Nurseries, estates and depots move crates, tools and bagged goods all day over paths, yards and ramps. One person with a barrow has no hands free and tires on slopes. They need a battery-driven flatbed cart that follows a walking person who carries a radio handset, or obeys that handset directly.

The operator owns a fleet, runs it in rain and dust, and mends it in a small workshop with hand tools. A failed drive must be exchangeable there as a unit, without cutting or welding. The battery must come out without tools for charging, with the load still on the bed. Crates must not slide off the edges.

People walk close by. The cart needs a latching stop button to ISO 13850, must stop when its front touches something, and must stay put on a ramp when power is lost. After touching something, it must let one person push it clear.

The maker builds electric handling equipment. It has machining, welding, sheet metal and assembly shops, and suppliers for castings, forgings, mouldings, rubber, extrusions, printed parts, gears, coatings and electronics.

| Target | Value |
|---|---|
| Volume | 500 a year |
| Payload | 100 kg |
| Crate to carry | 600 x 400 mm |
| Height to lift over | at most 330 mm |
| Overall length, width, height | at most 1,000 x 650 x 600 mm |
| Own mass | at most 55 kg |
| Turning round | within a 1,200 mm aisle |
| Speed, loaded, level | at least 5 km/h |
| Slope, loaded | drive and hold 10 degrees |
| Stop from full speed, loaded, level | within 0.5 m |
| Clearance under the cart | at least 30 mm |
| Following distance | 1 to 6 m |
| Distance per charge, loaded, level | 10 km |
| Front contact stop | over the full width |

## Design

## What the ramp and the aisle ask

I plan for a 46 kg cart, so 146 kg loaded: 146 x 9.81 / 4 = 358 N a wheel on average. A 10 degree ramp pulls back with 249 N. Rolling drag at an assumed 3% adds 43 N, so climbing takes 292 N.

| Choice | Option | Result |
|---|---|---|
| Running gear | two driven wheels, castors | needs 0.41 grip on the ramp with half the weight on the drivers, and 15 N m a wheel; loses |
| | steered axle | 500 mm wheelbase at 35 degrees lock sweeps about 2.4 m; loses |
| | **four driven wheels, steered by speed difference** | needs 0.21 grip, turns on the spot |
| Reduction | none, motor in the wheel | a 200 W motor of this size gives 0.64 N m; climbing needs 7.6; loses |
| | worm gear | may hold a slope alone, but then can't be pushed clear; loses |
| | **two spur stages and a brake** | can be driven back when the brake is open |
| Battery place | under the bed | takes the room of the electronics; loses |
| | **across the front** | slides out sideways, clear of the load; costs 96 mm of length |

The price of skid steering is scrub. With grip of 0.7, a tyre can push 251 N. With wheels 500 apart lengthwise and 515 across, about 175 N of that must come from the drive: 175 x 0.104 = 18 N m. On the ramp I estimate about 25 N m, still to be tested. This turn, not the climb, sizes the motors and the frame.

## One gearmotor, four times

The wheel is 208 mm across. A 36 V, 200 W brushless motor at 3,000 rpm, geared 12:48 and 15:75 (20:1), turns it at 150 rpm, or 5.9 km/h.

| At one wheel | Needed | Available |
|---|---|---|
| Climb | 7.6 N m | 12 rated |
| Loaded turn on the ramp | 25 N m | 28 peak |
| Hold on the ramp | 6.5 N m | 0.62 x 20 = 12.4 from the brake |

The spring-applied brake sits on the rotor, where the torque is smallest. The 12 and 15 tooth pinions have a profile shift of +0.3 against undercut, and their wheels -0.3, so the centre distances stay standard.

The wheel overhangs its main bearing by 32.5 mm. With 250 N of scrub at the ground, the 17 mm axle sees 358 x 32.5 + 250 x 104 = 37.6 N m, about 78 MPa, which 42CrMo4 bears easily. From this the 6203 takes about 1.8 kN and the 6001 about 1.45 kN. The gear's teeth add at most 0.45 kN to either, and both stay inside their static ratings on the level. On the ramp a rear wheel carries more, and at about 470 N the 6001 reaches its 2.36 kN. That wheel's load has to be worked out, a larger bearing fitted if it is higher, and the bearing tested there. The wheel's 5 mm key has 20 mm of straight flank, 2 mm high in the hub: 28 N m gives 82 MPa in the aluminium.

The motor lies inboard, behind and above the axle. That keeps the width over the tyres to 577 mm. The four bolts lie symmetrically about the line through axle and motor, so one gearmotor, turned over, serves both sides.

## A frame that survives turning

The underframe is 816 x 380 mm, of 40 x 20 tube. Each gearmotor bolts to a 5 mm plate under the side rail. A gusset and a cross bar in one plane carry the scrub moment across to the other rail. The side rails have a 2.5 mm wall, because the wall bends locally at the bracket welds; the stress there is still to be tested. The end rails have 1.5 mm.

Eight 20 mm square tubes form the bed. If one alone carried 100 kg at mid-span, 981 x 360 / 4 = 88 N m would give 174 MPa in S235. The rim rises 23 mm above them and keeps crates on.

## Seeing the person, feeling the wall

An ultra-wideband anchor measures range and bearing to the handset. One sits behind an acrylic window in the front tower, the other in a plastic box at the rear, since steel would shut the radio in. The tower also carries the stop, power and mode buttons and the main board.

The bumper is an aluminium channel with a hollow rubber profile over a contact strip. The strip is 577 mm long, the width over the tyres; 33 mm less would leave 16.5 mm of each tyre uncovered. The four wheels' rated push is about 460 N. On the longer free end, 106.5 mm beyond its 48 mm lug, that gives 148 MPa, within 6061-T6. A 16 mm lug would leave 122.5 mm free, and 170 MPa.

The stop button and the bumper's relay open the contactor and the drivers' enable line. The motors lose current and the brakes close. Holding the mode button opens the brakes past a pressed strip, so the cart can be pushed clear.

## How the pieces are made at 500 a year

| Pieces | Material | Process and what it asks |
|---|---|---|
| Rails, slats, hoop | S235 tube | sawn; straight cuts and mitres |
| Bed rims | S235 angle | sawn, mitred |
| Brackets, gussets, cross bars | S355, 5 mm | laser; flat, usable on both sides |
| Tray, covers, battery housing, tower | DC01, 1.5 and 2 mm | laser, folded at 1.5 radius |
| Motor housing, gear cover, end cap, rim halves | A380 | die cast; draft, then machined seats. Four sets a cart make 2,000 a year |
| Gears and pinion shafts | 16MnCr5 | turned, hobbed, hardened, ground |
| Axle; seal sleeve | 42CrMo4; C45 | turned, ground |
| Rear box | ASA | injection moulded |
| Bumper carrier; rubber | 6061-T6; EPDM | extruded, sawn |
| Bumper caps | EPDM | moulded |
| Battery rail | 6063-T6 | extruded, milled |
| Gaskets | foam; NBR in the gear case | die cut |

Motors, brakes, bearings, seals, tyres, battery, drivers, switches and radio modules are bought.

## Power and cables under the bed

Drivers, fuse, contactor and converter hang under the tray between two cross channels, above a screwed cover with a foam gasket. Each driver is limited to 18 A, so both draw at most 36 A from a 36 V, 15 Ah pack behind a 40 A fuse. Motor cables end in 14 mm plugs that pass bare 16 mm holes; slit grommets close round the cables afterwards.

## Building it and mending it

The frame, bed, battery housing and tower are welded and powder coated. Gearmotors are built on the bench, slid into their brackets from behind and held by four M6 bolts, two of them inside hollow dowels. Electronics, battery rail, wheels, tower parts and bumper follow.

To change a drive, take off the bay's cover, pull the motor's plug, slip the slit grommets off its cable, remove the wheel and undo four nuts. The key frees the battery, which slides out to the left.

## Check against the brief

| Target | Verdict |
|---|---|
| Payload 100 kg | to be tested: slats and axles bear it by calculation, the rails' walls at the bracket welds need a test |
| Crate 600 x 400 | met: 712 x 556 inside the rim and the screw heads |
| Lift over 330 | met: 294 at the sides, 296 over the rear box |
| Size | met: 874 x 593 x 526; keys left in the lock add a little length, within the limit; the rear strip, not drawn yet, must fit in it too |
| Mass 55 kg | met on the estimate of 46 kg |
| Aisle 1,200 | to be tested: sweeps about 1,070, if it turns about the middle of its wheels; a load toward the rear moves that point back and widens the sweep |
| 5 km/h | met: 5.9 |
| 10 degrees | met with four wheels down: climbing takes 7.6 of 12 N m a wheel, holding 6.5 of 12.4; open on rough ground, see below |
| Stop in 0.5 m | to be tested: 477 N of braking gives 0.41 m, without the brakes' closing time |
| Clearance 30 | met: 40 under the brackets |
| Following 1 to 6 m | to be tested; downhill the cart keeps to 3.6 km/h, so a person at 5 km/h draws away from 1 to 6 m in 13 s, and must walk slower on a long ramp; whether the buyer takes that is still to be asked |
| Obeying the handset | not shown: the handset isn't in the model, and its command link has to be worked out |
| 10 km a charge | to be tested: 43 N over 10 km is 120 Wh, or 240 at half efficiency, of 540 |
| Front contact over full width | missed with a key left in the lock, otherwise to be tested: the strip is 581 - 2 x 2 = 577 mm long and the tyres' outer faces are 2 x 288.5 = 577 apart, so it spans both. The soft caps stand 8 mm further out on each side. Whether the strip answers right to its ends, inside the caps, is to be tested. A key left in the lock reaches 9 mm beyond the bumper and meets a wall first, so the lock must move back or the bumper forward |
| Stop button, ISO 13850 | latching and hard-wired; the yellow background it asks for behind the red head must be added; conformity to be tested |
| Rain and dust | to be tested |
| Drive exchange, battery removal | met: hand tools; key only |
| Push clear | to be tested with a charged battery; missed with a flat or missing one |
| 500 a year | processes suit it; not costed |

Of these weak spots I accept only the last:
- The bumper ends a push but can't soften a hit at full speed. Keeping off the person rests on the radio range. The rear has no strip. A range sensor at each end must stop the cart short of anyone, handset or not; its reach has to be worked out, downhill too, and tried in rain and dust, which may cause false stops. Down the ramp the brakes would take 0.41 x 477 / (477 - 249) = 0.86 m from full speed plus their closing time, too much for following at 1 m. So a tilt sensor on the main board has the controller limit the cart to 3.6 km/h downhill, from which they take 0.86 x (3.6 / 5.9)² = 0.32 m plus that time. The rear also needs a contact strip, which costs length; its place has to be worked out, clear of the rear radio's view and of the way the drives take out.
- With a flat or missing battery the brakes stay shut, so the cart can't be pushed. It could then hold someone pinned, so a small reserve battery must open the brakes while the mode button is held; its size has to be worked out. On a ramp that lets the cart's 249 N onto anyone below it, so whether one person can hold it there is to be tested.
- There are no springs, so a wheel can go light on rough ground. If two wheels then carry the cart on the ramp, their brakes hold 477 / 2 = 239 N against its 249, with only drag to make up the rest. Whether frame and tyres give enough to keep all four down has to be worked out; if not, one axle must rock.
- Turning on the spot wears the tyres.

The model that follows has no range sensors, no rear strip and no reserve battery yet. These needs are missed, and all three hold up its release.

design.py (build123d, millimetres) builds the pieces and their assembly, and ends with product, the parts list, where each made piece names the folder of its shop programs. Part 1 of 3:

FILE: design.py
"""Person-following flatbed cart: four driven wheels, skid steering, 100 kg. X is forward, Y to the left."""
import functools
import math

from build123d import *


SHEET, BEND_R = 1.5, 1.5  # all folded sheet
PLATE = 5  # brackets, gussets and lugs
CLEAR_M3, CLEAR_M4, CLEAR_M6 = 3.4, 4.5, 6.6
CLINCH_HOLE, RIVET_NUT_HOLE = 5.4, 6  # for M4 clinch nuts and rivet nuts
RIVET_NUT_HEAD = 1  # covers are screwed down onto these heads, which set the squeeze of their gaskets
FOAM_T, FOAM_BAND, FOAM_HOLE = 1.5, 16, 9.5  # self-adhesive gaskets of closed-cell foam
FIT_UP = 0.5  # gap at each end of what is laid into a welded frame

# Bed
BED_L, BED_W, BED_Z = 720, 560, 249  # BED_Z: underside of the rim, top of the underframe
RIM_H, RIM_FLANGE, RIM_T = 45, 25, 2
NOTCH_Y, NOTCH_W, NOTCH_H, NOTCH_R = 190, 70, 25, 5  # clears the battery's charging socket
SLAT, SLAT_T, SLATS, SLAT_PITCH = 20, 1.2, 8, 85
SLAT_L = BED_W - 2 * (RIM_T + FIT_UP)

# Underframe
RAIL_W, RAIL_H, RAIL_T, TUBE_R = 20, 40, 1.5, 2
SIDE_RAIL_T, SIDE_RAIL_R = 2.5, 3  # the side rails' heavier wall carries the drive brackets in skid turns
FRAME_W, FRAME_REAR, FRAME_FRONT = 380, -BED_L / 2, 456
FRAME_L, FRAME_X, FRAME_Z = FRAME_FRONT - FRAME_REAR, (FRAME_FRONT + FRAME_REAR) / 2, BED_Z - RAIL_H / 2
FLUTE_W, FLUTE_DEEP = 12, 0.5  # cut into the tube, not rolled
LEAD_HOLE, LEAD_Y = 8, 36  # for the bumper's and the rear anchor's leads
CHANNEL_W, CHANNEL_L = 25, FRAME_W - 2 * RAIL_W
CHANNEL_X = (-5, 262)  # rear faces of the webs, which close the electronics bay
GROMMET_HOLE, GROMMET_BORE = 16, 12
MOTOR_WAY, TRUNK_WAY = 130, LEAD_Y  # cable holes in the channels and cross bars
CABLE_WAYS = [side * y for y in (MOTOR_WAY, TRUNK_WAY) for side in (1, -1)]
TRAY_L, TRAY_W, TRAY_T = BED_L - 2 * (RIM_FLANGE + FIT_UP), 372, RIM_T  # level with the rim's flange, so that the slats bear on it over the side rails
COVER_X, COVER_L, COVER_W = 141, 292, 378
CHANNEL_NUT, CHANNEL_PITCH, RAIL_PITCH = 14, 118, 92  # the cover's screws keep clear of the front motors, for a straight driver

# Axles and their brackets
AXLE_X, AXLE_Z = (294, -206), 104
DRIVE_Y, DRIVE_TILT = 203, 10  # joint face of the gear case; the motor lies behind and above the axle
BRACKET_REAR, BRACKET_FRONT, BRACKET_STEP, BRACKET_LOBE, SCALLOP_R = 4, 76, -14, 64, 56
BRACKET_TOP, BRACKET_TOE = BED_Z - RAIL_H - AXLE_Z, 10
SPARE_HOLES = ((43, -5), (63, -5))
GUSSET_W, GUSSET_H = 85, 100
GUSSET_AHEAD = BRACKET_FRONT - PLATE / 2  # of the axle; a cross bar ties each pair of gussets in their own plane

# Headboard
HOOP_W, HOOP_D, HOOP_T, HOOP_R = 20, 10, 1.5, 2
HOOP_FOOT, HOOP_TOP, HOOP_LEAN = 277, 502.5, 15
HOOP_H = HOOP_TOP - BED_Z
HOOP_HALF = HOOP_FOOT - HOOP_H * math.tan(math.radians(HOOP_LEAN))
HOOP_MITRE = (90 - HOOP_LEAN) / 2
HOOP_BAR = 2 * HOOP_HALF - HOOP_W * math.tan(math.radians(HOOP_MITRE))  # along the middle of the tube
HOOP_LEG = (HOOP_H - HOOP_W / 2) / math.cos(math.radians(HOOP_LEAN))

# Battery housing; its pieces count X from the front of the bed and Z from the underframe
NOSE_X = BED_L / 2
BOX_D, BOX_H, BOX_RIGHT, BOX_LEFT = FRAME_FRONT - NOSE_X, 111, -188, 163
FLANGE, FLANGE_NUT = 18, 10  # folded flanges that carry clinch nuts
BOX_SCREWS, BOX_LAP = (14, 97), 8  # the rear wall laps the rim
LOOM_AT, LOOM_HOLE, LOOM_BORE = (12, -20), 12, 8
VENT_AT, VENT_HOLE, VENT_PITCH, VENTS = (14, 45), 6, 10, 5  # under the tower, out of the rain: they drain it and let the buzzer be heard
FLOOR_LEFT, FLOOR_WAYS = 190, [(x, -156) for x in (29, 46, 64)]  # holes for the loom and the battery's two leads

# Tower; its pieces count Z from the top of the battery housing
TOWER_Z = BED_Z + BOX_H
TOWER_W, TOWER_H, TOWER_FOOT, TOWER_KNEE, TOWER_HEAD = 184, 144, 93, (57, 91), 54
TOWER_SLOPE = math.degrees(math.atan2(TOWER_FOOT - TOWER_KNEE[0], TOWER_KNEE[1]))
TOWER_LINE = ((TOWER_FOOT, 0), TOWER_KNEE, (TOWER_HEAD, TOWER_H), (0, TOWER_H))
DOOR_H, DOOR_SCREWS = HOOP_TOP - HOOP_W - TOWER_Z, (35, 105)
JAMB_X, SILL_L, SILL_H = SHEET + RIVET_NUT_HEAD, TOWER_W - 2 * FLANGE, 8  # flanges and sills frame the cover's gasket
LUG_SCREWS, LUG_SCREW_Z, LUG_H, LUG_END = (14, 63), 10, 17, 7
CONTROL_X, CONTROL_PITCH, BUTTON_HOLE, PLUG_HOLE = 26, 45, 19.4, 20  # the holes leave room for the powder coat
BUTTON_SEAL, BUTTON_LIFT = (19, 22, 0.5), 0.4  # a flat seal under each button's rim, and its height when squeezed
STOP_Y, PLUG_Y, POWER_Y, MODE_Y = ((k - 1.5) * CONTROL_PITCH for k in range(4))
WINDOW_W, WINDOW_H, WINDOW_R, WINDOW_UP, PANE_LAP, PANE_T = 44, 70, 10, 56, 6, 2
BOARD_W, BOARD_H, BOARD_T, BOARD_Z, BOARD_HOLE = 120, 70, 1.6, 54, 3.2
BOARD_GRID, STANDOFF_H = (110, 60), 6
ANCHOR, ANCHOR_GRID, ANCHOR_SOCKET = (76, 44), (68, 36), 11  # radio module
ANCHOR_UP = 8  # from the window's middle; both antennas lie 1 behind the pane and see 68 degrees to each side
STOP_PLUG, POWER_PLUG, MODE_PLUG, PLUG_H = (-42, 28), (POWER_Y, 28), (42, 28), 7  # sockets on the main board

# Rear box
POD_W, POD_H, POD_D, POD_WALL, POD_R, POD_Z = 106, 100, 24, 2.5, 3.5, 246
POD_SCREWS, POD_PANEL = (88, 25), (46, 66, 0.6)
POD_BOSS, POD_PILOT, POD_POST, POD_POST_PILOT, POD_POST_H = 7, 2.8, 5.8, 2.3, 9
POD_LOW_SCREW = -41  # under the end rail
POD_GAP, POD_BAND = 1, 4  # the bosses stand proud of the wall and set the squeeze of the gasket

# Bumper; its pieces count X from the carrier's back
BUMPER_DROP, BUMPER_L, BUMPER_H, BUMPER_D = 2, 581, 24, 26  # the contact strip ends 2 inside each end, level with the tyres' outer faces
BUMPER_Z = FRAME_Z - BUMPER_DROP
CARRIER_D = 11
CARRIER_BACK, CARRIER_WALL, CARRIER_LIP, CARRIER_MOUTH, FOOT_EAR = 3, 4.5, 2.5, 10, 1.8
BUMPER_SCREW_Y, BUMPER_SPARE_Y, BUMPER_SPARE = 160, 245, 6
BUMPER_WALL, STRIP_W, STRIP_T, STRIP_HOLE, RIB_GAP = 2.5, 12, 3, 4, 1
CAP_L, CAP_DEEP, CAP_WALL, CAP_ROUND = 22, 16, 1.6, 1  # the caps are soft, and give way with the rubber
NARROW_LUG, WIDE_LUG, LUG_TALL, LUG_DROP = 48, 54, 32, 8

# Battery; its pieces count from the middle of its underside at the housing's mouth
PACK_AT = (NOSE_X + 55, BOX_LEFT, BED_Z + 3)
PACK_D, PACK_H, PACK_R, PACK_L, PACK_FOOT, PACK_WALL, PACK_SOLE = 76, 105, 10, 270, 18, 1.5, 7.5
CELL_D, CELL_L, CELL_PITCH, CELL_GRID = 18.2, 65, 18.5, (12, 5)  # 18650 cells, 10 in series and 6 in parallel
TRACK_STEM, TRACK_HEAD, TRACK_H, TRACK_LIP, TRACK_PLAY = 20, 32, 7, 3, 0.4
TRACK_FROM, TRACK_TO, TRACK_SCREWS = -PACK_L - PACK_FOOT, 32, (-270, -150, -10)
TRACK_NOSE, TRACK_RAMP, FUNNEL, FUNNEL_L = 20, 1.5, 3, 10  # lead-ins on the rail's end and in the battery's slot
LOCK_AT, FUSE_AT, BAIL_AT = (24, 24), (23, 70), (44, 71)
GAUGE_W, GAUGE_H, GAUGE_Z, GAUGE_DEEP = 16, 42, 43, 0.6  # the charge gauge on the battery's head
HEAD_SCREW_X, HEAD_SCREW_Y, HEAD_SPIGOT = 21, 22, 5
BOLT, BOLT_FOOT, BOLT_LIFT, BOLT_PIN, LATCH_SLOT = (6, 12), 1.7, 4.5, 3, (7, 13)  # the lock's bolt and its slot in the rail
DOCK_W, DOCK_D, DOCK_H, DOCK_SCREWS, DOCK_THREAD, PIN_PITCH, PIN_Z = 44, 14, 56, 28, 10, 18, 42
PIN_D, PIN_L, PIN_LEAD = 6, 12, 1.5  # coned pins in countersunk sockets
KEY_TILT, KEY_EYE, RING_D, RING_WIRE = 45, 75, 28, 1.6

# Gearmotor; Z runs outboard from the case's joint face, X from the motor toward the axle
MOTOR_AT = (-40, 0)
SHELL_END, SHELL_R, FIN_R, FIN_W, FINS, RING_R, RING_H = -73, 48, 50.5, 1.8, 45, 54, 6
EARS, EAR_CIRCLE, EAR_R, RIB_R = 5, 49.5, 4.5, 3
POSTS = ((54, 44), (52, 79), (52, -79), (54, -44))  # radius and angle about the axle; a socket fits between nut and case
HOLLOW_DOWEL, HOLLOW_GRIP, HOLLOW_BORE, HOLLOW_L, HOLLOW_SEAT = 8, 0.02, 6.3, 16, 8.1  # round two of the bolts; they locate the gearmotor in its bracket
BOLT_WASHER = (12, 1.6)  # captive under each drive bolt's head
POST_R, POST_IN, POST_OUT, WEB_R, WALL = 6, FRAME_W / 2 - DRIVE_Y, 12, 7.5, 3
OUTSIDE_DRAFT, LONG_DRAFT, CORE_DRAFT, INSIDE_DRAFT, STOCK = 2, 0.7, 1.3, 3.5, 0.5
CASE_R, CASE_TOP, CASE_FLANGE, NOSE_R, NOSE_TOP, RIB_ANGLES = 43.5, 18.5, 3.5, 24, 35, range(99, 280, 18)
GASKET, GASKET_RECESS, RECESS_PLAY = 0.5, 0.4, 0.3  # the gasket lies in a recess, so that the posts meet metal to metal
CASE_BOSS_R, LOW_BOSS = 4.5, 6
SLEEVE_Z, CABLE_HOLE = -63, 10
# the inside of the gearmotor
STATOR_D, STATOR_BORE, STATOR_Z, STACK, COIL_H, SLOTS, POLES, ROTOR_D, ROTOR_BORE = 90, 50, -49, 20, 7, 12, 8, 49, 15
BULKHEAD, CHAMBER_R, CHAMBER_FLOOR, GEAR_ROOM_R = -15, 48, -11.5, 40.5
FIRST, SECOND, SHIFT, BACKLASH = (0.8, 12, 48), (1, 15, 75), 0.3, 0.08  # module and teeth of each stage
FIRST_W, SECOND_W, PINION_OVER = 10, 13, 1
B6901, B698, B6001, B6203 = (12, 24, 6), (8, 19, 6), (12, 28, 8), (17, 40, 12)  # bore, outside, width
RING_SHARE = 0.32  # of a bearing's section, for its two rings
TAIL_BEARING_Z, NOSE_BEARING_Z, LAY_IN_Z, LAY_OUT_Z, AXLE_IN_Z, AXLE_OUT_Z = -71, -25, -17, 15, -8, 16
GRIP, PRESS, SLIP = 0.005, 0.03, 0.03  # bearing journals, gear seats, sliding seats
LAY_SEAT, LAY_SHOULDER, GEAR_SEAT, COLLAR, NECK = 12, 10.5, 20, 24, 8
SEAL, SLEEVE_L, SPIGOT_L, CAP_BOSS_R = (22, 35, 7), 8, 4, 15.5
ROTOR_KEY, LAY_KEY, GEAR_KEY, WHEEL_KEY = (5, 16, 3, 2.3), (4, 8, 2.5, 1.8), (6, 10, 3.5, 2.8), (5, 25, 3, 2.3)  # DIN 6885: width, length, depth in shaft and hub
DOWEL, DOWEL_L, DOWEL_IN, DOWEL_PILOT = 4, 10, 5, 3.8
CASE_THREAD, CAP_THREAD, RIM_THREAD, RELIEF = 7.5, 8, 8, 0.5
END_FLOAT = 0.3  # of axle and countershaft, so that the cover doesn't clamp their bearings
BRAKE_D, BRAKE_L, BRAKE_Z, BRAKE_PILOT, BRAKE_HUB = 48, 15, -66, 30, 18.6  # spring-applied brake, between rotor and tail bearing
BRAKE_EARS, BRAKE_CIRCLE, BRAKE_EAR_R, BRAKE_EAR_T, BRAKE_THREAD, BRAKE_KEY = 3, 30, 3.5, 3, 6, (4, 8, 2.5, 1.8)
DISC_R, DISC_Z, DISC_T, DISC_PLAY = 20, 11, 2, 0.1  # the brake's friction disc

# Wheel; Z runs outboard from its middle plane
WHEEL_Y = 257.5
TYRE_R, TYRE_W, CHEVRONS, GROOVE_W, GROOVE_DEEP = 104, 62, 16, 2, 2.5
TYRE_GRIP, BEAD_SQUEEZE = 1.3, 1  # the tyre is stretched onto the barrel and squeezed by each lip
LIP_R, SEAT_R, FACE_R, RIM_HALF, LIP_T = 65, 56, 51.5, 28.5, 3
HUB_R, HUB_TOP, DISH_R, DISH_Z, SPOKE_T, SPOKES = 14, 13.5, 23, 11.5, 6, 4
HUB_END = DRIVE_Y + AXLE_OUT_Z + B6203[2] + SLEEVE_L - WHEEL_Y
RIM_JOINT, BARREL_END, HUB_SHOULDER = 10, 21, 1  # the rim's halves meet on four bosses inside the barrel
RIM_SCREW_R, RIM_SCREW_ANGLE, RIM_BOSS_R, BACK_WEB, BACK_BORE = 48.5, 14.5, 3.7, 4, 28.1
PULLER_R, PULLER_D, PULLER_DEEP = 20, 2.5, 3
WASHER_T, AXLE_END = 4, WHEEL_Y - DRIVE_Y + HUB_TOP - 1

# The bay under the tray
DRIVER, DRIVER_GRID, DRIVER_AT = (130, 72, 30), (118, 60), (141, MOTOR_WAY)
FOOT_T, FOOT_HOLE, STUD_L, FOOT_PITCH = 3, 6.5, 10, 56
MOTOR_PLUG, MOTOR_PLUG_NOSE, MOTOR_SOCKET = (14, 26), (10, 8), 58  # the plug passes the holes in channel and cross bar
POLE_PITCH = 5.5
PLUS_Y, MINUS_Y = -TRUNK_WAY - POLE_PITCH / 2, -TRUNK_WAY + POLE_PITCH / 2
FUSE_XY, CONTACTOR_XY, BUS_XY, CONVERTER_XY, STRIP_XY = (224, PLUS_Y), (151, PLUS_Y), (95, 0), (150, TRUNK_WAY), (220, TRUNK_WAY)
PRECHARGE_XY = (225, -72)
POWER_LEAD, SIGNAL_LEAD, BRAKE_LEAD, LOOM, CABLE_BEND = 5, 3, 2, 7, 3.3  # diameters, and the bends' radius in diameters
BRAKE_SLACK_R, BRAKE_SLACK_AT = 39, range(160, 39, -30)  # the brake's lead lies in an arc inside the motor's shell
POWER_DROP, LOOM_RISE, BUMPER_LEAD_DROP = 1.5, 2, 3.7  # off the middle of their grommets
CABLE_GRIP, GROMMET_SQUEEZE = 0.2, 0.9  # sleeves and the bay's grommets are squeezed on their cables and in their holes

LOW = (Align.CENTER, Align.CENTER, Align.MIN)
HIGH = (Align.CENTER, Align.CENTER, Align.MAX)


def tan(degrees):
    return math.tan(math.radians(degrees))


def polar(radius, degrees, about=(0, 0)):
    return about[0] + radius * math.cos(math.radians(degrees)), about[1] + radius * math.sin(math.radians(degrees))


def grid(across, along):
    return [(i * across / 2, k * along / 2) for i in (-1, 1) for k in (-1, 1)]


FIRST_CENTRES, SECOND_CENTRES = (m * (a + b) / 2 for m, a, b in (FIRST, SECOND))
LAY_ANGLE = 180 - math.degrees(math.acos((MOTOR_AT[0] ** 2 + SECOND_CENTRES ** 2 - FIRST_CENTRES ** 2) / (-2 * MOTOR_AT[0] * SECOND_CENTRES)))
LAY_AT = polar(SECOND_CENTRES, LAY_ANGLE)
MOTOR_PLANE, MOTOR_AXIS = Plane.XZ.shift_origin((*MOTOR_AT, 0)), Axis((*MOTOR_AT, 0), (0, 0, 1))
POST_AT = [polar(*post) for post in POSTS]
PLAIN_POSTS, DOWELLED_POSTS = POST_AT[::3], POST_AT[1:3]
BRACKET_HOLES = [polar(r, a - DRIVE_TILT) for r, a in POSTS]
BRAKE_SCREWS = [polar(BRAKE_CIRCLE, (k + 0.5) * 360 / BRAKE_EARS) for k in range(BRAKE_EARS)]
EAR_ANGLES = [180 + k * 360 / EARS for k in range(EARS)]
LONG_SCREWS = [polar(46.5, a) for a in (-61, 0, 61)]
SHORT_SCREWS = [polar(48.5, a, MOTOR_AT) for a in (108, 180, 252)]
DOWELS = [polar(46.5, 24), polar(48.5, 216, MOTOR_AT)]
EAR_SCREWS = [polar(EAR_CIRCLE, a) for a in EAR_ANGLES]
RIM_SCREWS = [polar(RIM_SCREW_R, RIM_SCREW_ANGLE + k * 360 / SPOKES) for k in range(SPOKES)]
PULLER_HOLES = [polar(PULLER_R, a) for a in (0, 180)]
CHANNEL_HOLES = [(CHANNEL_NUT, k * CHANNEL_PITCH) for k in (-1, 0, 1)]
RAIL_NUTS = [CHANNEL_X[0] + CHANNEL_NUT + k * RAIL_PITCH for k in range(3)]
COVER_SCREWS = ([(x - COVER_X, side * (FRAME_W - RAIL_W) / 2) for x in RAIL_NUTS for side in (-1, 1)]
                + [(web + x - COVER_X, y) for web in CHANNEL_X for x, y in CHANNEL_HOLES])
POD_HOLES = [(side * POD_SCREWS[0] / 2, z) for z in (POD_SCREWS[1], POD_LOW_SCREW) for side in (-1, 1)]
WINDOW_PLANE = Plane((TOWER_FOOT - WINDOW_UP * math.sin(math.radians(TOWER_SLOPE)), 0, WINDOW_UP * math.cos(math.radians(TOWER_SLOPE))), (0, 1, 0), (1, 0, tan(TOWER_SLOPE)))


# Sketches and features that many pieces share

def outline(points, plane=Plane.XY):
    """A closed outline; a third number on a point is the radius of that corner."""
    area = sum(a[0] * b[1] - b[0] * a[1] for a, b in zip(points, [*points[1:], points[0]]))
    with BuildSketch(plane) as sketch:
        Polygon(*[tuple(p[:2]) for p in (points if area > 0 else points[::-1])], align=None)
        for p in points:
            if len(p) > 2 and p[2]:
                fillet(sketch.vertices().sort_by_distance((p[0], p[1], 0))[0], p[2])
    return sketch.sketch


def fold_faces(line):
    """Both faces of a folded sheet with their bend radii; the metal lies to the left of the line."""
    ways = [(Vector(b) - Vector(a)).normalized() for a, b in zip(line, line[1:])]
    near, far = [], []
    for p, before, after in zip(line, [ways[0], *ways], [*ways, ways[-1]]):
        shift = Vector(-before.Y - after.Y, before.X + after.X) * (SHEET / (1 + before.dot(after)))
        turn = before.cross(after).Z
        radii = (0, 0) if abs(turn) < 1e-9 else (BEND_R + SHEET, BEND_R) if turn > 0 else (BEND_R, BEND_R + SHEET)
        near.append((*p, radii[0]))
        far.append((p[0] + shift.X, p[1] + shift.Y, radii[1]))
    return near, far


def folded(line, plane):
    near, far = fold_faces(line)
    return outline(near + far[::-1], plane)


def block(x, y, z, mode=Mode.ADD):
    """A box between two values on each axis."""
    with Locations((sum(x) / 2, sum(y) / 2, sum(z) / 2)):
        Box(abs(x[1] - x[0]), abs(y[1] - y[0]), abs(z[1] - z[0]), mode=mode)


def boss(places, radius, z_from, z_to, draft=0, mode=Mode.ADD):
    """Round bosses along Z that have the radius at z_from and narrow by the draft toward z_to."""
    tip = radius - abs(z_to - z_from) * tan(draft)
    with Locations(*[(*p, min(z_from, z_to)) for p in places]):
        if draft:
            Cone(*((radius, tip) if z_to > z_from else (tip, radius)), abs(z_to - z_from), align=LOW, mode=mode)
        else:
            Cylinder(radius, abs(z_to - z_from), align=LOW, mode=mode)


def bore(places, d, z_from, z_to, draft=0):
    boss(places, d / 2, z_from, z_to, draft, Mode.SUBTRACT)


def seat(place, d, z_mouth, z_floor, lead=0.5):
    """A bore with a lead-in chamfer."""
    bore([place], d, z_mouth, z_floor)
    bore([place], d + 2 * lead, z_mouth, z_mouth + math.copysign(lead, z_floor - z_mouth), 45)


def tapped(places, d, pitch, z_mouth, depth):
    """Blind tapped holes; the drill goes three pitches further."""
    bore(places, d, z_mouth, z_mouth + depth)
    bore(places, d - pitch, z_mouth, z_mouth + depth + math.copysign(3 * pitch, depth))


def holes(plane, places, d, depth=SHEET):
    """Holes that reach depth to each side of a plane."""
    with Locations(plane):
        with Locations(*places):
            Cylinder(d / 2, 2 * depth, mode=Mode.SUBTRACT)


def tube_section(w, h, wall, radius):
    with BuildSketch(Plane.YZ) as section:
        RectangleRounded(w, h, radius)
        RectangleRounded(w - 2 * wall, h - 2 * wall, radius - wall, mode=Mode.SUBTRACT)
    return section.sketch


def foam_frame(middle, outer, inner, radius):
    with BuildSketch() as frame:
        with Locations(middle):
            RectangleRounded(*outer, radius)
            RectangleRounded(*inner, radius, mode=Mode.SUBTRACT)
    extrude(frame.sketch, FOAM_T)


def mitred(section, length, start=0, end=0):
    """A length of section along X; each cut leans by its angle toward +X on the +Y side."""
    extrude(section, length / 2 + 60, both=True)
    split(bisect_by=Plane((-length / 2, 0, 0), z_dir=(1, -tan(start), 0)))
    split(bisect_by=Plane((length / 2, 0, 0), z_dir=(-1, tan(end), 0)))


# Bed and underframe

def rim_angle(length):
    mitred(outline([(0, 0), (RIM_FLANGE, 0), (RIM_FLANGE, RIM_T), (RIM_T, RIM_T), (RIM_T, RIM_H), (0, RIM_H)], Plane.YZ), length, 45, -45)


def make_side_rim():
    with BuildPart() as rim:
        rim_angle(BED_L)
    return rim.part


def make_front_rim():
    with BuildPart() as rim:
        rim_angle(BED_W)
        with BuildSketch(Plane.XZ):
            with Locations((NOTCH_Y, RIM_H)):
                RectangleRounded(NOTCH_W, 2 * NOTCH_H, NOTCH_R)
        extrude(amount=-RIM_T, mode=Mode.SUBTRACT)
    return rim.part


def make_rear_rim():
    with BuildPart() as rim:
        rim_angle(BED_W)
        holes(Plane.XZ, [(y, POD_Z + z - BED_Z) for y, z in POD_HOLES[:2]], CLEAR_M4, RIM_T)
    return rim.part


def make_slat():
    with BuildPart() as slat:
        extrude(tube_section(SLAT, SLAT, SLAT_T, TUBE_R), SLAT_L / 2, both=True)
    return slat.part


def fluted_tube(length, wall, radius):
    mitred(tube_section(RAIL_W, RAIL_H, wall, radius), length - RAIL_W, 45, -45)
    block((-length, length), (-RAIL_W, FLUTE_DEEP - RAIL_W / 2), (-FLUTE_W / 2, FLUTE_W / 2), Mode.SUBTRACT)


RAIL_HOLES = [x - FRAME_X for x in RAIL_NUTS]


def make_side_rail():
    with BuildPart() as rail:
        fluted_tube(FRAME_L, SIDE_RAIL_T, SIDE_RAIL_R)
        holes(Plane.XY, [(x, 0) for x in RAIL_HOLES], RIVET_NUT_HOLE, RAIL_H)  # through both walls: one rail serves both sides
    return rail.part


def make_end_rail():
    with BuildPart() as rail:
        fluted_tube(FRAME_W, RAIL_T, TUBE_R)
        holes(Plane.XZ, [(-LEAD_Y, 0)], LEAD_HOLE, RAIL_W)
    return rail.part


def make_cross_channel():
    with BuildPart() as channel:
        extrude(folded([(CHANNEL_W, RAIL_H / 2), (0, RAIL_H / 2), (0, -RAIL_H / 2), (CHANNEL_W, -RAIL_H / 2)], Plane.XZ), CHANNEL_L / 2, both=True)
        holes(Plane.YZ, [(y, 0) for y in CABLE_WAYS], GROMMET_HOLE)
        holes(Plane.XY.offset(-RAIL_H / 2), CHANNEL_HOLES, RIVET_NUT_HOLE)
    return channel.part


def make_cross_bar():
    with BuildPart() as bar:
        Box(CHANNEL_L, RAIL_H, PLATE)
        holes(Plane.XY, [(y, 0) for y in CABLE_WAYS], GROMMET_HOLE, PLATE)
    return bar.part


def make_tray():
    with BuildPart() as tray:
        Box(TRAY_L, TRAY_W, TRAY_T, align=LOW)
    return tray.part


def make_tray_cover():
    with BuildPart() as cover:
        with BuildSketch():
            RectangleRounded(COVER_L, COVER_W, 4)
        extrude(amount=SHEET)
        bore(COVER_SCREWS, CLEAR_M4 + 0.5, 0, SHEET)
    return cover.part


def make_tray_gasket():
    line = (CHANNEL_X[1] - CHANNEL_X[0], FRAME_W - RAIL_W)  # through the screws
    with BuildPart() as gasket:
        foam_frame((sum(CHANNEL_X) / 2 + CHANNEL_NUT - COVER_X, 0), [size + FOAM_BAND for size in line], [size - FOAM_BAND for size in line], 4)
        bore(COVER_SCREWS, FOAM_HOLE, 0, FOAM_T)
    return gasket.part


def make_drive_bracket():
    motor = polar(MOTOR_AT[0], -DRIVE_TILT)
    heel = BRACKET_HOLES[2]
    with BuildPart() as bracket:
        with BuildSketch() as plate:
            with Locations((BRACKET_REAR, BRACKET_STEP)):
                Rectangle(BRACKET_FRONT - BRACKET_REAR, BRACKET_TOP - BRACKET_STEP, align=Align.MIN)
            with BuildSketch(mode=Mode.PRIVATE) as lobe:
                Circle(BRACKET_LOBE)
                with Locations((heel[0] - BRACKET_TOE, 0)):
                    Rectangle(2 * BRACKET_LOBE, 2 * BRACKET_LOBE, align=(Align.MIN, Align.MAX), mode=Mode.INTERSECT)
            add(lobe.sketch)
            with Locations(motor):
                Circle(SCALLOP_R, mode=Mode.SUBTRACT)
            fillet(plate.vertices().sort_by(Axis.Y)[0], BRACKET_TOE)
            fillet(plate.vertices().sort_by_distance((BRACKET_LOBE, BRACKET_STEP, 0))[0], 3)
        extrude(amount=PLATE / 2, both=True)
        holes(Plane.XY, BRACKET_HOLES[::3], CLEAR_M6, PLATE)
        holes(Plane.XY, BRACKET_HOLES[1:3], HOLLOW_SEAT, PLATE)
        holes(Plane.XY, SPARE_HOLES, PLATE, PLATE)
    return bracket.part


def make_gusset():
    with BuildPart() as gusset:
        extrude(outline([(0, 0), (GUSSET_W, 0), (GUSSET_W, -2), (2, -GUSSET_H), (0, -GUSSET_H)]), PLATE / 2, both=True)
    return gusset.part


def make_hoop_leg():
    with BuildPart() as leg:
        mitred(tube_section(HOOP_W, HOOP_D, HOOP_T, HOOP_R), HOOP_LEG, HOOP_LEAN, -HOOP_MITRE)
    return leg.part


def make_hoop_bar():
    with BuildPart() as bar:
        mitred(tube_section(HOOP_W, HOOP_D, HOOP_T, HOOP_R), HOOP_BAR, HOOP_MITRE, -HOOP_MITRE)
    return bar.part


# Battery housing and tower

BEND_OUT, END_SCREW_X = BEND_R + SHEET, BOX_D - SHEET - FLANGE_NUT


def make_battery_housing():
    with BuildPart() as housing:
        extrude(folded([(BOX_D, 0), (BOX_D, BOX_H), (0, BOX_H), (0, RIM_H - BOX_LAP)], Plane.XZ.offset(-BOX_RIGHT)), BOX_RIGHT - BOX_LEFT)
        holes(Plane.XY.offset(BOX_H), [LOOM_AT], LOOM_HOLE)
        holes(Plane.XY.offset(BOX_H), [(VENT_AT[0], VENT_AT[1] + (k - VENTS // 2) * VENT_PITCH) for k in range(VENTS)], VENT_HOLE)
    return housing.part


def make_housing_lug():
    with BuildPart() as lug:
        extrude(folded([(-FLANGE, 0), (0, 0), (0, FLANGE)], Plane.XY.offset(BOX_SCREWS[0] - LUG_END)), BOX_SCREWS[1] - BOX_SCREWS[0] + 2 * LUG_END)
        holes(Plane.XZ, [(-FLANGE_NUT, z) for z in BOX_SCREWS], CLINCH_HOLE)
    return lug.part


def make_end_cover():
    with BuildPart() as cover:
        extrude(outline([(0.5, 0.5, 1), (BOX_D, 0.5, 1), (BOX_D, BOX_H, BEND_OUT), (0.5, BOX_H, BEND_OUT)]), SHEET)
        bore([(END_SCREW_X, z) for z in BOX_SCREWS], CLEAR_M4, 0, SHEET)
    return cover.part


DOCK_Y = BOX_LEFT + TRACK_FROM - DOCK_D / 2
TRACK_HOLES = [(PACK_AT[0] - NOSE_X, BOX_LEFT + y) for y in TRACK_SCREWS]
DOCK_HOLES = [(PACK_AT[0] - NOSE_X + side * DOCK_SCREWS / 2, DOCK_Y) for side in (-1, 1)]


def make_battery_floor():
    with BuildPart() as floor:
        block((0, BOX_D - SHEET), (BOX_RIGHT + 2, FLOOR_LEFT), (0, SHEET))
        bore(TRACK_HOLES + DOCK_HOLES, CLEAR_M4, 0, SHEET)
        bore(FLOOR_WAYS, LOOM_HOLE, 0, SHEET)
    return floor.part


def make_tower_front():
    with BuildPart() as front:
        rise = SHEET * math.sin(math.radians(TOWER_SLOPE))  # the square-cut foot stands on its inner edge
        foot = (TOWER_FOOT - rise * tan(TOWER_SLOPE), rise)
        extrude(folded([foot, *TOWER_LINE[1:]], Plane.XZ), TOWER_W / 2, both=True)
        with BuildSketch(WINDOW_PLANE):
            RectangleRounded(WINDOW_W, WINDOW_H, WINDOW_R)
        extrude(amount=2 * SHEET, both=True, mode=Mode.SUBTRACT)
        holes(Plane.XY.offset(TOWER_H), [(CONTROL_X, y) for y in (STOP_Y, POWER_Y, MODE_Y)], BUTTON_HOLE)
        holes(Plane.XY.offset(TOWER_H), [(CONTROL_X, PLUG_Y)], PLUG_HOLE)
    return front.part


def tower_side():
    """The left side, with its outer face on Y = 0."""
    _, inner = fold_faces(TOWER_LINE)
    foot, rear = TOWER_FOOT - SHEET / math.cos(math.radians(TOWER_SLOPE)), JAMB_X + BEND_OUT
    extrude(outline([(rear, 0), (foot, 0), inner[1], inner[2], (HOOP_D, TOWER_H - SHEET), (HOOP_D, DOOR_H), (rear, DOOR_H)], Plane.XZ), SHEET)
    extrude(folded([(FLANGE, 0), (JAMB_X, 0), (JAMB_X, -FLANGE)], Plane.XY), DOOR_H)
    holes(Plane.YZ.offset(JAMB_X), [(-FLANGE_NUT, z) for z in DOOR_SCREWS], RIVET_NUT_HOLE)


def make_tower_left_side():
    with BuildPart() as side:
        tower_side()
        holes(Plane.XZ, [(x, LUG_SCREW_Z) for x in LUG_SCREWS], CLEAR_M4)
    return side.part


def make_tower_right_side():
    with BuildPart() as side:
        tower_side()
        mirror(about=Plane.XZ, mode=Mode.REPLACE)
    return side.part


def make_tower_lug():
    with BuildPart() as lug:
        extrude(folded([(-FLANGE, 0), (0, 0), (0, LUG_H)], Plane.YZ.offset(LUG_SCREWS[0] - LUG_END)), LUG_SCREWS[1] - LUG_SCREWS[0] + 2 * LUG_END)
        holes(Plane.XZ, [(x, LUG_SCREW_Z) for x in LUG_SCREWS], CLINCH_HOLE)
    return lug.part


DOOR_HOLES = [(side * (TOWER_W / 2 - FLANGE_NUT), z) for side in (-1, 1) for z in DOOR_SCREWS]


def make_tower_cover():
    with BuildPart() as cover:
        with BuildSketch():
            with Locations((0, DOOR_H / 2)):
                RectangleRounded(TOWER_W, DOOR_H - 1, 1)
        extrude(amount=SHEET)
        bore(DOOR_HOLES, CLEAR_M4, 0, SHEET)
    return cover.part


def make_tower_sill():
    with BuildPart() as sill:
        Box(SILL_L, SILL_H, SHEET, align=LOW)
    return sill.part


def make_tower_gasket():
    with BuildPart() as gasket:
        foam_frame((0, DOOR_H / 2), (SILL_L + 2 * FOAM_BAND, DOOR_H - 1), (SILL_L, DOOR_H - 2 * SILL_H), 1)
        bore(DOOR_HOLES, FOAM_HOLE, 0, FOAM_T)
    return gasket.part


def make_window():
    with BuildPart() as pane:
        with BuildSketch():
            RectangleRounded(WINDOW_W + 2 * PANE_LAP, WINDOW_H + 2 * PANE_LAP - 2, WINDOW_R)
        extrude(amount=PANE_T)
    return pane.part


def make_main_board():
    with BuildPart() as board:
        Box(BOARD_W, BOARD_H, BOARD_T, align=LOW)
        bore(grid(*BOARD_GRID), BOARD_HOLE, 0, BOARD_T)
    return board.part


# Rear box

def make_rear_box():
    floor = POD_D - POD_WALL
    with BuildPart() as box:
        with BuildSketch():
            RectangleRounded(POD_W, POD_H, POD_R)
        extrude(amount=POD_D, taper=1)
        fillet(box.edges().group_by(Axis.Z)[-1], 1.5)
        with BuildSketch():
            RectangleRounded(POD_W - 2 * POD_WALL, POD_H - 2 * POD_WALL, POD_R - POD_WALL)
        extrude(amount=floor, taper=1, mode=Mode.SUBTRACT)
        with BuildSketch(Plane.XY.offset(POD_D)):
            RectangleRounded(*POD_PANEL[:2], WINDOW_R)
        extrude(amount=-POD_PANEL[2], taper=10, mode=Mode.SUBTRACT)
        split(bisect_by=Plane.XY.offset(POD_GAP))
        boss(POD_HOLES, POD_BOSS / 2, 0, floor + 0.5, -0.6)
        for y, z in POD_HOLES:  # each boss is tied to the wall
            tie = POD_W / 2 - POD_WALL / 2
            extrude(outline([(y, z - 0.6), (math.copysign(tie, y), z - 0.6), (math.copysign(tie, y), z + 0.6), (y, z + 0.6)], Plane.XY.offset(2 * POD_GAP)), floor - POD_GAP, taper=-0.6)
        bore(POD_HOLES, POD_PILOT + 0.1, 0, floor, 0.5)
        boss(grid(*ANCHOR_GRID), POD_POST / 2, floor - POD_POST_H, floor + 0.5, -1)
        bore(grid(*ANCHOR_GRID), POD_POST_PILOT + 0.1, floor - POD_POST_H, floor, 0.6)
    return box.part


def make_rear_box_gasket():
    with BuildPart() as gasket:
        foam_frame((0, 0), (POD_W, POD_H), (POD_W - 2 * POD_BAND, POD_H - 2 * POD_BAND), POD_R)
    return gasket.part


def make_rear_box_plate():
    with BuildPart() as plate:
        with BuildSketch():
            RectangleRounded(POD_W, POD_H, POD_R)
        extrude(amount=SHEET)
        bore(POD_HOLES, 4, 0, SHEET)
        bore([(-LEAD_Y, FRAME_Z - POD_Z)], LEAD_HOLE, 0, SHEET)
    return plate.part


# Bumper

def bumper_lug(width):
    with BuildSketch() as plate:
        with Locations((0, LUG_TALL / 2 - LUG_DROP)):
            RectangleRounded(width, LUG_TALL, 2)
    extrude(plate.sketch, PLATE)
    bore([(0, 0)], 4, 0, PLATE)  # M4


def make_narrow_lug():
    with BuildPart() as lug:
        bumper_lug(NARROW_LUG)
    return lug.part


def make_wide_lug():
    with BuildPart() as lug:
        bumper_lug(WIDE_LUG)
    return lug.part


def both_halves(half):
    return half + [(p[0], -p[1], *p[2:]) for p in half[::-1]]


def carrier_section():
    edge, inner, lip = BUMPER_H / 2, BUMPER_H / 2 - CARRIER_WALL, CARRIER_D - CARRIER_LIP
    return outline(both_halves([(0, edge, 0.5), (CARRIER_D, edge, 0.5), (CARRIER_D, CARRIER_MOUTH / 2, 0.5), (lip, CARRIER_MOUTH / 2, 0.5), (lip, inner, 0.4), (CARRIER_BACK, inner, 0.4)]))


BUMPER_SCREWS = (-BUMPER_SCREW_Y, 0, BUMPER_SCREW_Y)
CARRIER_HOLES = [(y, 0, CLEAR_M4) for y in BUMPER_SCREWS] + [(side * BUMPER_SPARE_Y, 0, BUMPER_SPARE) for side in (-1, 1)] + [(LEAD_Y, BUMPER_DROP, LEAD_HOLE)]


def make_bumper_carrier():
    with BuildPart() as carrier:  # its length runs along Z
        extrude(carrier_section(), BUMPER_L / 2, both=True)
        for along, up, d in CARRIER_HOLES:
            holes(Plane.YZ, [(up, -along)], d, CARRIER_BACK)
    return carrier.part


STRIP_X = CARRIER_D + BUMPER_WALL


def bumper_section():
    foot, play, nose, mouth = CARRIER_D - CARRIER_LIP, 0.1, BUMPER_H / 2, CARRIER_MOUTH / 2
    with BuildSketch() as section:  # the foot snaps into the carrier from the front
        add(outline(both_halves([(foot - 2.9, mouth - 0.5), (foot - 0.9, mouth + FOOT_EAR), (foot - play, mouth + FOOT_EAR), (foot - play, mouth - play),
                                 (CARRIER_D, mouth - play), (CARRIER_D, nose), (BUMPER_D - nose, nose)])))
        with BuildLine():
            ThreePointArc((BUMPER_D - nose, nose), (BUMPER_D, 0), (BUMPER_D - nose, -nose))
            Line((BUMPER_D - nose, -nose), (BUMPER_D - nose, nose))
        make_face()
        inner = nose - BUMPER_WALL
        with BuildLine():
            ThreePointArc((BUMPER_D - nose, inner), (BUMPER_D - BUMPER_WALL, 0), (BUMPER_D - nose, -inner))
            Polyline((BUMPER_D - nose, -inner), (STRIP_X, -inner), (STRIP_X, inner), (BUMPER_D - nose, inner))
        make_face(mode=Mode.SUBTRACT)
        with Locations((STRIP_X + STRIP_T + RIB_GAP, 0)):  # the rib that presses the contact strip
            Rectangle(BUMPER_D - STRIP_X - STRIP_T - RIB_GAP - 1, BUMPER_WALL, align=(Align.MIN, Align.CENTER))
        fillet(section.vertices().filter_by_position(Axis.X, BUMPER_D - BUMPER_WALL - 1, BUMPER_D - BUMPER_WALL), 0.6)
    return section.sketch


def make_bumper_rubber():
    with BuildPart() as rubber:
        extrude(bumper_section(), BUMPER_L / 2, both=True)
        with Locations(Plane.YZ.offset(CARRIER_BACK)):
            with Locations((BUMPER_DROP, -LEAD_Y)):
                Cylinder(STRIP_HOLE / 2, STRIP_X - CARRIER_BACK, align=LOW, mode=Mode.SUBTRACT)  # the strip's lead
    return rubber.part


def cap_section(grow, z):
    nose = BUMPER_H / 2
    with BuildSketch(Plane.XY.offset(z)) as section:
        with BuildLine():
            ThreePointArc((BUMPER_D - nose, -nose - grow), (BUMPER_D + grow, 0), (BUMPER_D - nose, nose + grow))
            Polyline((BUMPER_D - nose, nose + grow), (-grow, nose + grow), (-grow, -nose - grow), (BUMPER_D - nose, -nose - grow))
        make_face()
        if grow > 1:
            fillet(section.vertices().group_by(Axis.X)[0], grow)
    return section.sketch


def make_bumper_cap():
    eye = (BUMPER_D - BUMPER_H / 2 + 3, 0)
    with BuildPart() as cap:
        extrude(cap_section(CAP_WALL + 0.3, -CAP_DEEP), CAP_DEEP, taper=0.7)
        extrude(cap.faces().sort_by(Axis.Z)[-1], CAP_L - CAP_DEEP, taper=6)
        fillet(cap.edges().group_by(Axis.Z)[-1], CAP_ROUND)
        extrude(cap_section(0.25, -CAP_DEEP), CAP_DEEP, taper=0.7, mode=Mode.SUBTRACT)
        extrude(cap_section(-0.6, 0), CAP_L - CAP_DEEP - 2.4, taper=6, mode=Mode.SUBTRACT)
        bore([eye], 11, CAP_L - CAP_DEEP, CAP_L - CAP_DEEP - 1, 10)  # knock-out for a side lead
        boss([eye], 2.5, CAP_L - CAP_DEEP - 1, CAP_L - CAP_DEEP - 0.2, 10)
    return cap.part


def make_contact_strip():
    with BuildPart() as strip:
        block((STRIP_X, STRIP_X + STRIP_T), (-STRIP_W / 2, STRIP_W / 2), (2 - BUMPER_L / 2, BUMPER_L / 2 - 2))
    return strip.part


# Gearmotor

def web_outline(z):
    with BuildSketch(Plane.XY.offset(z)) as web:
        Polygon(*POST_AT[:2], (MOTOR_AT[0], 30), (MOTOR_AT[0], -30), *POST_AT[2:], (LONG_SCREWS[1][0] - 2, 0), align=None)
        offset(amount=WEB_R)
    return web.sketch


@functools.cache
def motor_housing_casting():
    length, bore_r = -RING_H - SHELL_END + STOCK, STATOR_D / 2 - 0.3
    end = SHELL_END - STOCK
    with BuildPart() as casting:
        boss([MOTOR_AT], SHELL_R, end, -RING_H + 1, -LONG_DRAFT)
        boss([polar(EAR_CIRCLE, a, MOTOR_AT) for a in EAR_ANGLES], RIB_R, end, -RING_H + 1, -LONG_DRAFT)
        with BuildPart(mode=Mode.PRIVATE) as fin:
            extrude(outline([(SHELL_R - 1, -FIN_W / 2), (FIN_R, -FIN_W / 2), (FIN_R, FIN_W / 2), (SHELL_R - 1, FIN_W / 2)], Plane.XY.offset(end)), length + 1, taper=-LONG_DRAFT)
        for k in range(FINS):
            if k % (FINS // EARS):
                angle = 180 + k * 360 / FINS
                clear = SLEEVE_Z + CABLE_HOLE if abs(angle - 360) < 10 else end  # two fins stop short of the cable
                add(fin.part.split(Plane.XY.offset(clear)).moved(Location(MOTOR_AT, angle)) if clear > end else fin.part.moved(Location(MOTOR_AT, angle)))
        boss([MOTOR_AT], RING_R, STOCK, -RING_H, OUTSIDE_DRAFT)
        extrude(web_outline(STOCK), -WALL - STOCK, taper=OUTSIDE_DRAFT)
        boss([(0, 0)], CASE_R + 1, -1, -RING_H - 1, 10)
        boss([(0, 0)], B6001[1] / 2 + 4.5, -1, CHAMBER_FLOOR, INSIDE_DRAFT)
        boss(POST_AT, POST_R + 0.5, -1, POST_IN, OUTSIDE_DRAFT)
        boss(LONG_SCREWS + DOWELS, CASE_BOSS_R, -1, CHAMBER_FLOOR - 0.5, OUTSIDE_DRAFT)
        with BuildPart(mode=Mode.SUBTRACT):  # the motor's room
            boss([MOTOR_AT], bore_r, end, STATOR_Z + STACK - STOCK, CORE_DRAFT)
            boss([MOTOR_AT], STATOR_D / 2 - 2, STATOR_Z + STACK - STOCK, BULKHEAD, CORE_DRAFT + 1.5)
            boss([MOTOR_AT], B6901[1] / 2 + 4, BULKHEAD, NOSE_BEARING_Z - 0.5, INSIDE_DRAFT, Mode.SUBTRACT)
            boss([LAY_AT], B698[1] / 2 + 3.5, BULKHEAD, LAY_IN_Z - WALL - 0.5, INSIDE_DRAFT + 2, Mode.SUBTRACT)
            boss([MOTOR_AT], B6901[1] / 2 - 0.3, NOSE_BEARING_Z - 0.5, NOSE_BEARING_Z + B6901[2] - STOCK, INSIDE_DRAFT + 1)
            boss([MOTOR_AT], B6901[1] / 2 - 2.5, NOSE_BEARING_Z + B6901[2] - STOCK, CHAMBER_FLOOR - 2, INSIDE_DRAFT + 1)
        with BuildPart(mode=Mode.SUBTRACT):  # the gears' room
            boss([MOTOR_AT], CHAMBER_R - 1.5, STOCK, CHAMBER_FLOOR, INSIDE_DRAFT)
            boss([(0, 0)], GEAR_ROOM_R - 1, STOCK, -RING_H + 2, 10)
            boss([(0, 0)], B6001[1] / 2 + 4, CHAMBER_FLOOR, STOCK, INSIDE_DRAFT, Mode.SUBTRACT)
            boss(SHORT_SCREWS + DOWELS[1:], CASE_BOSS_R + 0.7, CHAMBER_FLOOR, STOCK, INSIDE_DRAFT, Mode.SUBTRACT)
            boss([(0, 0)], B6001[1] / 2 - 0.3, STOCK, AXLE_IN_Z + STOCK, INSIDE_DRAFT)
            boss([LAY_AT], B698[1] / 2 - 0.3, CHAMBER_FLOOR, LAY_IN_Z + STOCK, INSIDE_DRAFT + 1)
            boss(POST_AT, CLEAR_M6 / 2 - 0.3, STOCK, POST_IN + 2, INSIDE_DRAFT)
    return casting.part

def make_motor_housing():
    with BuildPart() as housing:
        add(motor_housing_casting())
        split(bisect_by=Plane.XY, keep=Keep.BOTTOM)
        split(bisect_by=Plane.XY.offset(SHELL_END))
        seat(MOTOR_AT, STATOR_D, SHELL_END, STATOR_Z + STACK, 0.6)
        seat(MOTOR_AT, B6901[1], NOSE_BEARING_Z - 0.5, NOSE_BEARING_Z + B6901[2])
        bore([MOTOR_AT], B6901[1] - 4, NOSE_BEARING_Z, CHAMBER_FLOOR)
        seat((0, 0), B6001[1], 0, AXLE_IN_Z - END_FLOAT)
        bore([(0, 0)], B6001[1] - 6, 0, AXLE_IN_Z - END_FLOAT - RELIEF)  # the shoulder touches the outer ring only
        seat(LAY_AT, B698[1], CHAMBER_FLOOR, LAY_IN_Z)
        bore([LAY_AT], B698[1] - 4, CHAMBER_FLOOR, LAY_IN_Z - RELIEF)
        bore(PLAIN_POSTS, CLEAR_M6, 0, POST_IN)
        for post in DOWELLED_POSTS:
            seat(post, HOLLOW_DOWEL, 0, POST_IN, 0.3)
        tapped(LONG_SCREWS + SHORT_SCREWS, 4, 0.7, 0, -CASE_THREAD)
        bore(DOWELS, DOWEL, 0, -DOWEL_IN - 0.5)
        bore(DOWELS, DOWEL_PILOT, 0, -DOWEL_IN - 1.5)
        tapped([polar(EAR_CIRCLE, a, MOTOR_AT) for a in EAR_ANGLES], 3, 0.5, SHELL_END, CAP_THREAD)
        with Locations(Plane.YZ.offset(MOTOR_AT[0] + STATOR_D / 2)):
            with Locations((0, SLEEVE_Z)):
                Cylinder(CABLE_HOLE / 2, 16, mode=Mode.SUBTRACT)
    return housing.part


@functools.cache
def gear_cover_casting():
    joint, ceiling, crown = -STOCK, CASE_TOP - WALL, 10
    with BuildPart() as casting:
        revolve(outline([(0, joint), (RING_R, joint), (RING_R - 0.2, CASE_FLANGE), (CHAMBER_R + 1, CASE_FLANGE), (12, crown), (0, crown)], MOTOR_PLANE), MOTOR_AXIS)
        with BuildPart(mode=Mode.PRIVATE) as rib:
            extrude(outline([(11, -1.3), (CHAMBER_R + 2, -1.3), (CHAMBER_R + 2, 1.3), (11, 1.3)], Plane.XY.offset(WALL)), ceiling - WALL, taper=OUTSIDE_DRAFT)
            split(bisect_by=Plane((CHAMBER_R + 2, 0, WALL + 2), z_dir=(0.25, 0, 1)), keep=Keep.BOTTOM)
        add([rib.part.moved(Location(MOTOR_AT, a)) for a in RIB_ANGLES])
        boss([MOTOR_AT], 12.5, WALL, ceiling, INSIDE_DRAFT)
        extrude(web_outline(joint), CASE_FLANGE + STOCK, taper=OUTSIDE_DRAFT)
        boss([(0, 0)], CASE_R + 0.5, WALL, CASE_TOP, OUTSIDE_DRAFT)
        boss([(0, 0)], NOSE_R + 0.5, ceiling, NOSE_TOP, INSIDE_DRAFT)
        boss([LAY_AT], B698[1] / 2 + 5.5, WALL, LAY_OUT_Z + B698[2] + WALL + 0.5, INSIDE_DRAFT)
        with BuildSketch(Plane.XY.offset(WALL)):
            with Locations(*[Location(polar(radius - 7, angle), angle) for radius, angle in POSTS[1:3]]):
                SlotCenterToCenter(14, 2 * POST_R + 1)  # these posts run into the case
            with Locations(*PLAIN_POSTS):
                Circle(POST_R + 0.5)
        extrude(amount=POST_OUT - WALL, taper=OUTSIDE_DRAFT)
        boss(LONG_SCREWS, CASE_BOSS_R + 0.3, WALL, CASE_TOP, OUTSIDE_DRAFT)
        boss(SHORT_SCREWS + DOWELS, CASE_BOSS_R, WALL, LOW_BOSS, INSIDE_DRAFT)
        with BuildPart(mode=Mode.SUBTRACT):
            revolve(outline([(0, joint), (CHAMBER_R - 2, joint), (CHAMBER_R - 2.2, 1.2), (11, crown - WALL), (0, crown - WALL)], MOTOR_PLANE), MOTOR_AXIS)
            boss(SHORT_SCREWS + DOWELS[1:], CASE_BOSS_R, joint, WALL, -5, Mode.SUBTRACT)
            boss([MOTOR_AT], 9.5, WALL, ceiling - WALL, 5)
            boss([(0, 0)], GEAR_ROOM_R, joint, ceiling, 2.6)
            boss([LAY_AT], B698[1] / 2 + 2.5, joint, ceiling, 2.6)
            boss([LAY_AT], B698[1] / 2 - 0.3, ceiling, LAY_OUT_Z + B698[2] - STOCK, INSIDE_DRAFT + 1)
            boss([(0, 0)], B6203[1] / 2 - 0.3, ceiling, AXLE_OUT_Z + B6203[2] - STOCK, 2.8)
            boss([(0, 0)], SEAL[1] / 2 - 0.3, AXLE_OUT_Z + B6203[2] - STOCK, NOSE_TOP, INSIDE_DRAFT)
            boss(POST_AT, CLEAR_M6 / 2 - 0.3, joint, POST_OUT - 2, INSIDE_DRAFT)
    return casting.part


GASKET_LOBES = (((0, 0), CASE_R), (MOTOR_AT, RING_R))


def make_gear_cover():
    with BuildPart() as cover:
        add(gear_cover_casting())
        split(bisect_by=Plane.XY)
        for place, radius in GASKET_LOBES:
            bore([place], 2 * (radius + RECESS_PLAY), 0, GASKET_RECESS)
        seat((0, 0), B6203[1], CASE_TOP - WALL, AXLE_OUT_Z + B6203[2])
        seat((0, 0), SEAL[1], AXLE_OUT_Z + B6203[2], NOSE_TOP)  # the seal goes in from inside, ahead of the bearing
        seat(LAY_AT, B698[1], CASE_TOP - WALL, LAY_OUT_Z + B698[2] + END_FLOAT)
        bore([LAY_AT], B698[1] - 4, CASE_TOP, LAY_OUT_Z + B698[2] + END_FLOAT + RELIEF)
        bore(POST_AT, CLEAR_M6, 0, POST_OUT)
        bore(LONG_SCREWS, CLEAR_M4, 0, CASE_TOP)
        bore(SHORT_SCREWS, CLEAR_M4, 0, LOW_BOSS)
        bore(DOWELS, DOWEL + SLIP, 0, LOW_BOSS)
    return cover.part


def make_case_gasket():
    with BuildPart() as gasket:
        with BuildSketch():
            for place, radius in GASKET_LOBES:
                with Locations(place):
                    Circle(radius)
            with BuildSketch(mode=Mode.SUBTRACT):
                Circle(GEAR_ROOM_R)
                with Locations(MOTOR_AT):
                    Circle(CHAMBER_R - 1.5)
                with Locations(*SHORT_SCREWS, DOWELS[1]):
                    Circle(CASE_BOSS_R + 1, mode=Mode.SUBTRACT)
        extrude(amount=GASKET)
        bore(SHORT_SCREWS + DOWELS[1:], CLEAR_M4, 0, GASKET)
    return gasket.part


CAP_FLOOR = TAIL_BEARING_Z - 1 - SHELL_END  # the wave washer lies here; the cap counts Z from its joint face
CAP_MOUTH = CAP_FLOOR + 1 + B6901[2] + 0.5
CAP_BRAKE = BRAKE_Z - SHELL_END  # the brake's seat
ORING_BORE, ORING_CORD, ORING_GROOVE = 87, 1.5, (STATOR_D - 2.4, 1, 3)


@functools.cache
def end_cap_casting():
    with BuildPart() as casting:
        boss([(0, 0)], FIN_R, STOCK, -WALL + 1, OUTSIDE_DRAFT + 1)
        boss([(0, 0)], STATOR_D / 2, -WALL + 1, -WALL, 45)
        boss(EAR_SCREWS, EAR_R, STOCK, -WALL, OUTSIDE_DRAFT + 1)
        boss([(0, 0)], STATOR_D / 2 + 0.6, STOCK, SPIGOT_L, OUTSIDE_DRAFT + 1)
        bore([(0, 0)], STATOR_D - 7, SPIGOT_L, 0, 6)
        boss([(0, 0)], CAP_BOSS_R + 0.5, 0, CAP_MOUTH, INSIDE_DRAFT)
        boss(BRAKE_SCREWS, BRAKE_EAR_R, CAP_BRAKE + STOCK, 0, -OUTSIDE_DRAFT)
        bore([(0, 0)], B6901[1] - 0.6, CAP_MOUTH, CAP_FLOOR + STOCK, INSIDE_DRAFT + 0.5)
        bore([(0, 0)], B6901[0] + 5, CAP_FLOOR + STOCK, 0, 15)
    return casting.part


def make_end_cap():
    with BuildPart() as cap:
        add(end_cap_casting())
        spigot, (root, z0, z1) = (STATOR_D - 2 * SLIP) / 2, ORING_GROOVE
        revolve(outline([(60, 0), (spigot, 0), (spigot, z0), (root / 2, z0), (root / 2, z1), (spigot, z1), (spigot, SPIGOT_L - 0.4), (spigot - 0.4, SPIGOT_L), (60, SPIGOT_L)], Plane.XZ), Axis.Z, mode=Mode.SUBTRACT)
        pilot = (BRAKE_PILOT - SLIP) / 2
        revolve(outline([(40, CAP_BRAKE), (pilot, CAP_BRAKE), (pilot, CAP_MOUTH - 0.4), (pilot - 0.4, CAP_MOUTH), (40, CAP_MOUTH)], Plane.XZ), Axis.Z, mode=Mode.SUBTRACT)
        seat((0, 0), B6901[1], CAP_MOUTH, CAP_FLOOR)
        tapped(BRAKE_SCREWS, 3, 0.5, CAP_BRAKE, -BRAKE_THREAD)
        bore(EAR_SCREWS, CLEAR_M3, -WALL, 0)
    return cap.part


def gear_outline(module, teeth, shift, z):
    """Involute teeth, 20 degrees, 2.25 modules deep; one tooth lies on +X."""
    pitch = module * teeth / 2
    base, tip, root = pitch * math.cos(math.radians(20)), pitch + module * (1 + shift), pitch - module * (1.25 - shift)
    involute = lambda r: math.sqrt(max(r * r / base ** 2 - 1, 0)) - math.acos(min(base / r, 1))
    thick = module * (math.pi / 2 + 2 * shift * tan(20)) - BACKLASH
    half = lambda r: math.degrees(thick / (2 * pitch) + involute(pitch) - involute(r))
    start = max(base, root)
    radii = (start, start + 0.4 * (tip - start), tip)
    edges = []
    for k in range(teeth):
        at, on = k * 360 / teeth, (k + 1) * 360 / teeth
        edges += [Edge.make_three_point_arc(*[polar(r, at + side * half(r)) for r in radii]) for side in (-1, 1)]
        edges.append(Edge.make_three_point_arc(*[polar(tip, at + side * half(tip)) for side in (-1, 0, 1)]))
        edges.append(Edge.make_three_point_arc(polar(root, at + half(root)), polar(root, (at + on) / 2), polar(root, on - half(root))))
        if root < base:
            edges += [Edge.make_line(polar(root, at + side * half(root)), polar(base, at + side * half(root))) for side in (-1, 1)]
    return Face(Wire.combine(edges)[0]).moved(Pos(0, 0, z))


def tip_d(module, teeth, shift):
    return module * (teeth + 2 + 2 * shift)


def stepped(steps, lead=0.4):
    """Half section of a shaft from (diameter, from, to) steps, with a chamfer at each end."""
    points = [(d / 2, z) for d, *ends in steps for z in ends]
    (r0, z0), (r1, z1) = points[0], points[-1]
    return [(0, z0), (r0 - lead, z0), (r0, z0 + lead), *points[1:-1], (r1, z1 - lead), (r1 - lead, z1), (0, z1)]


def shaft_keyway(key, d, z):
    with BuildSketch(Plane.YZ.offset(d / 2 - key[2])) as slot:
        with Locations((0, z)):
            SlotOverall(key[1], key[0], rotation=90)
    extrude(slot.sketch, key[2] + 1, mode=Mode.SUBTRACT)


def hub_keyway(key, d, z_from, z_to):
    block((0, d / 2 + key[3]), (-key[0] / 2, key[0] / 2), (z_from, z_to), Mode.SUBTRACT)


ROTOR_STEPS = [(B6901[0] + GRIP, TAIL_BEARING_Z, STATOR_Z), (ROTOR_BORE - SLIP, STATOR_Z, STATOR_Z + STACK), (ROTOR_BORE + 2, STATOR_Z + STACK, NOSE_BEARING_Z - 2),
               (ROTOR_BORE, NOSE_BEARING_Z - 2, NOSE_BEARING_Z), (B6901[0] + GRIP, NOSE_BEARING_Z, NOSE_BEARING_Z + B6901[2]), (NECK, NOSE_BEARING_Z + B6901[2], -FIRST_W - PINION_OVER)]
LAY_STEPS = [(B698[0] + GRIP, LAY_IN_Z, LAY_IN_Z + B698[2]), (LAY_SHOULDER, LAY_IN_Z + B698[2], -FIRST_W), (LAY_SEAT + PRESS, -FIRST_W, 0), (LAY_SEAT, 0, SECOND_W + PINION_OVER),
             (LAY_SHOULDER, SECOND_W + PINION_OVER, LAY_OUT_Z), (B698[0] + GRIP, LAY_OUT_Z, LAY_OUT_Z + B698[2])]
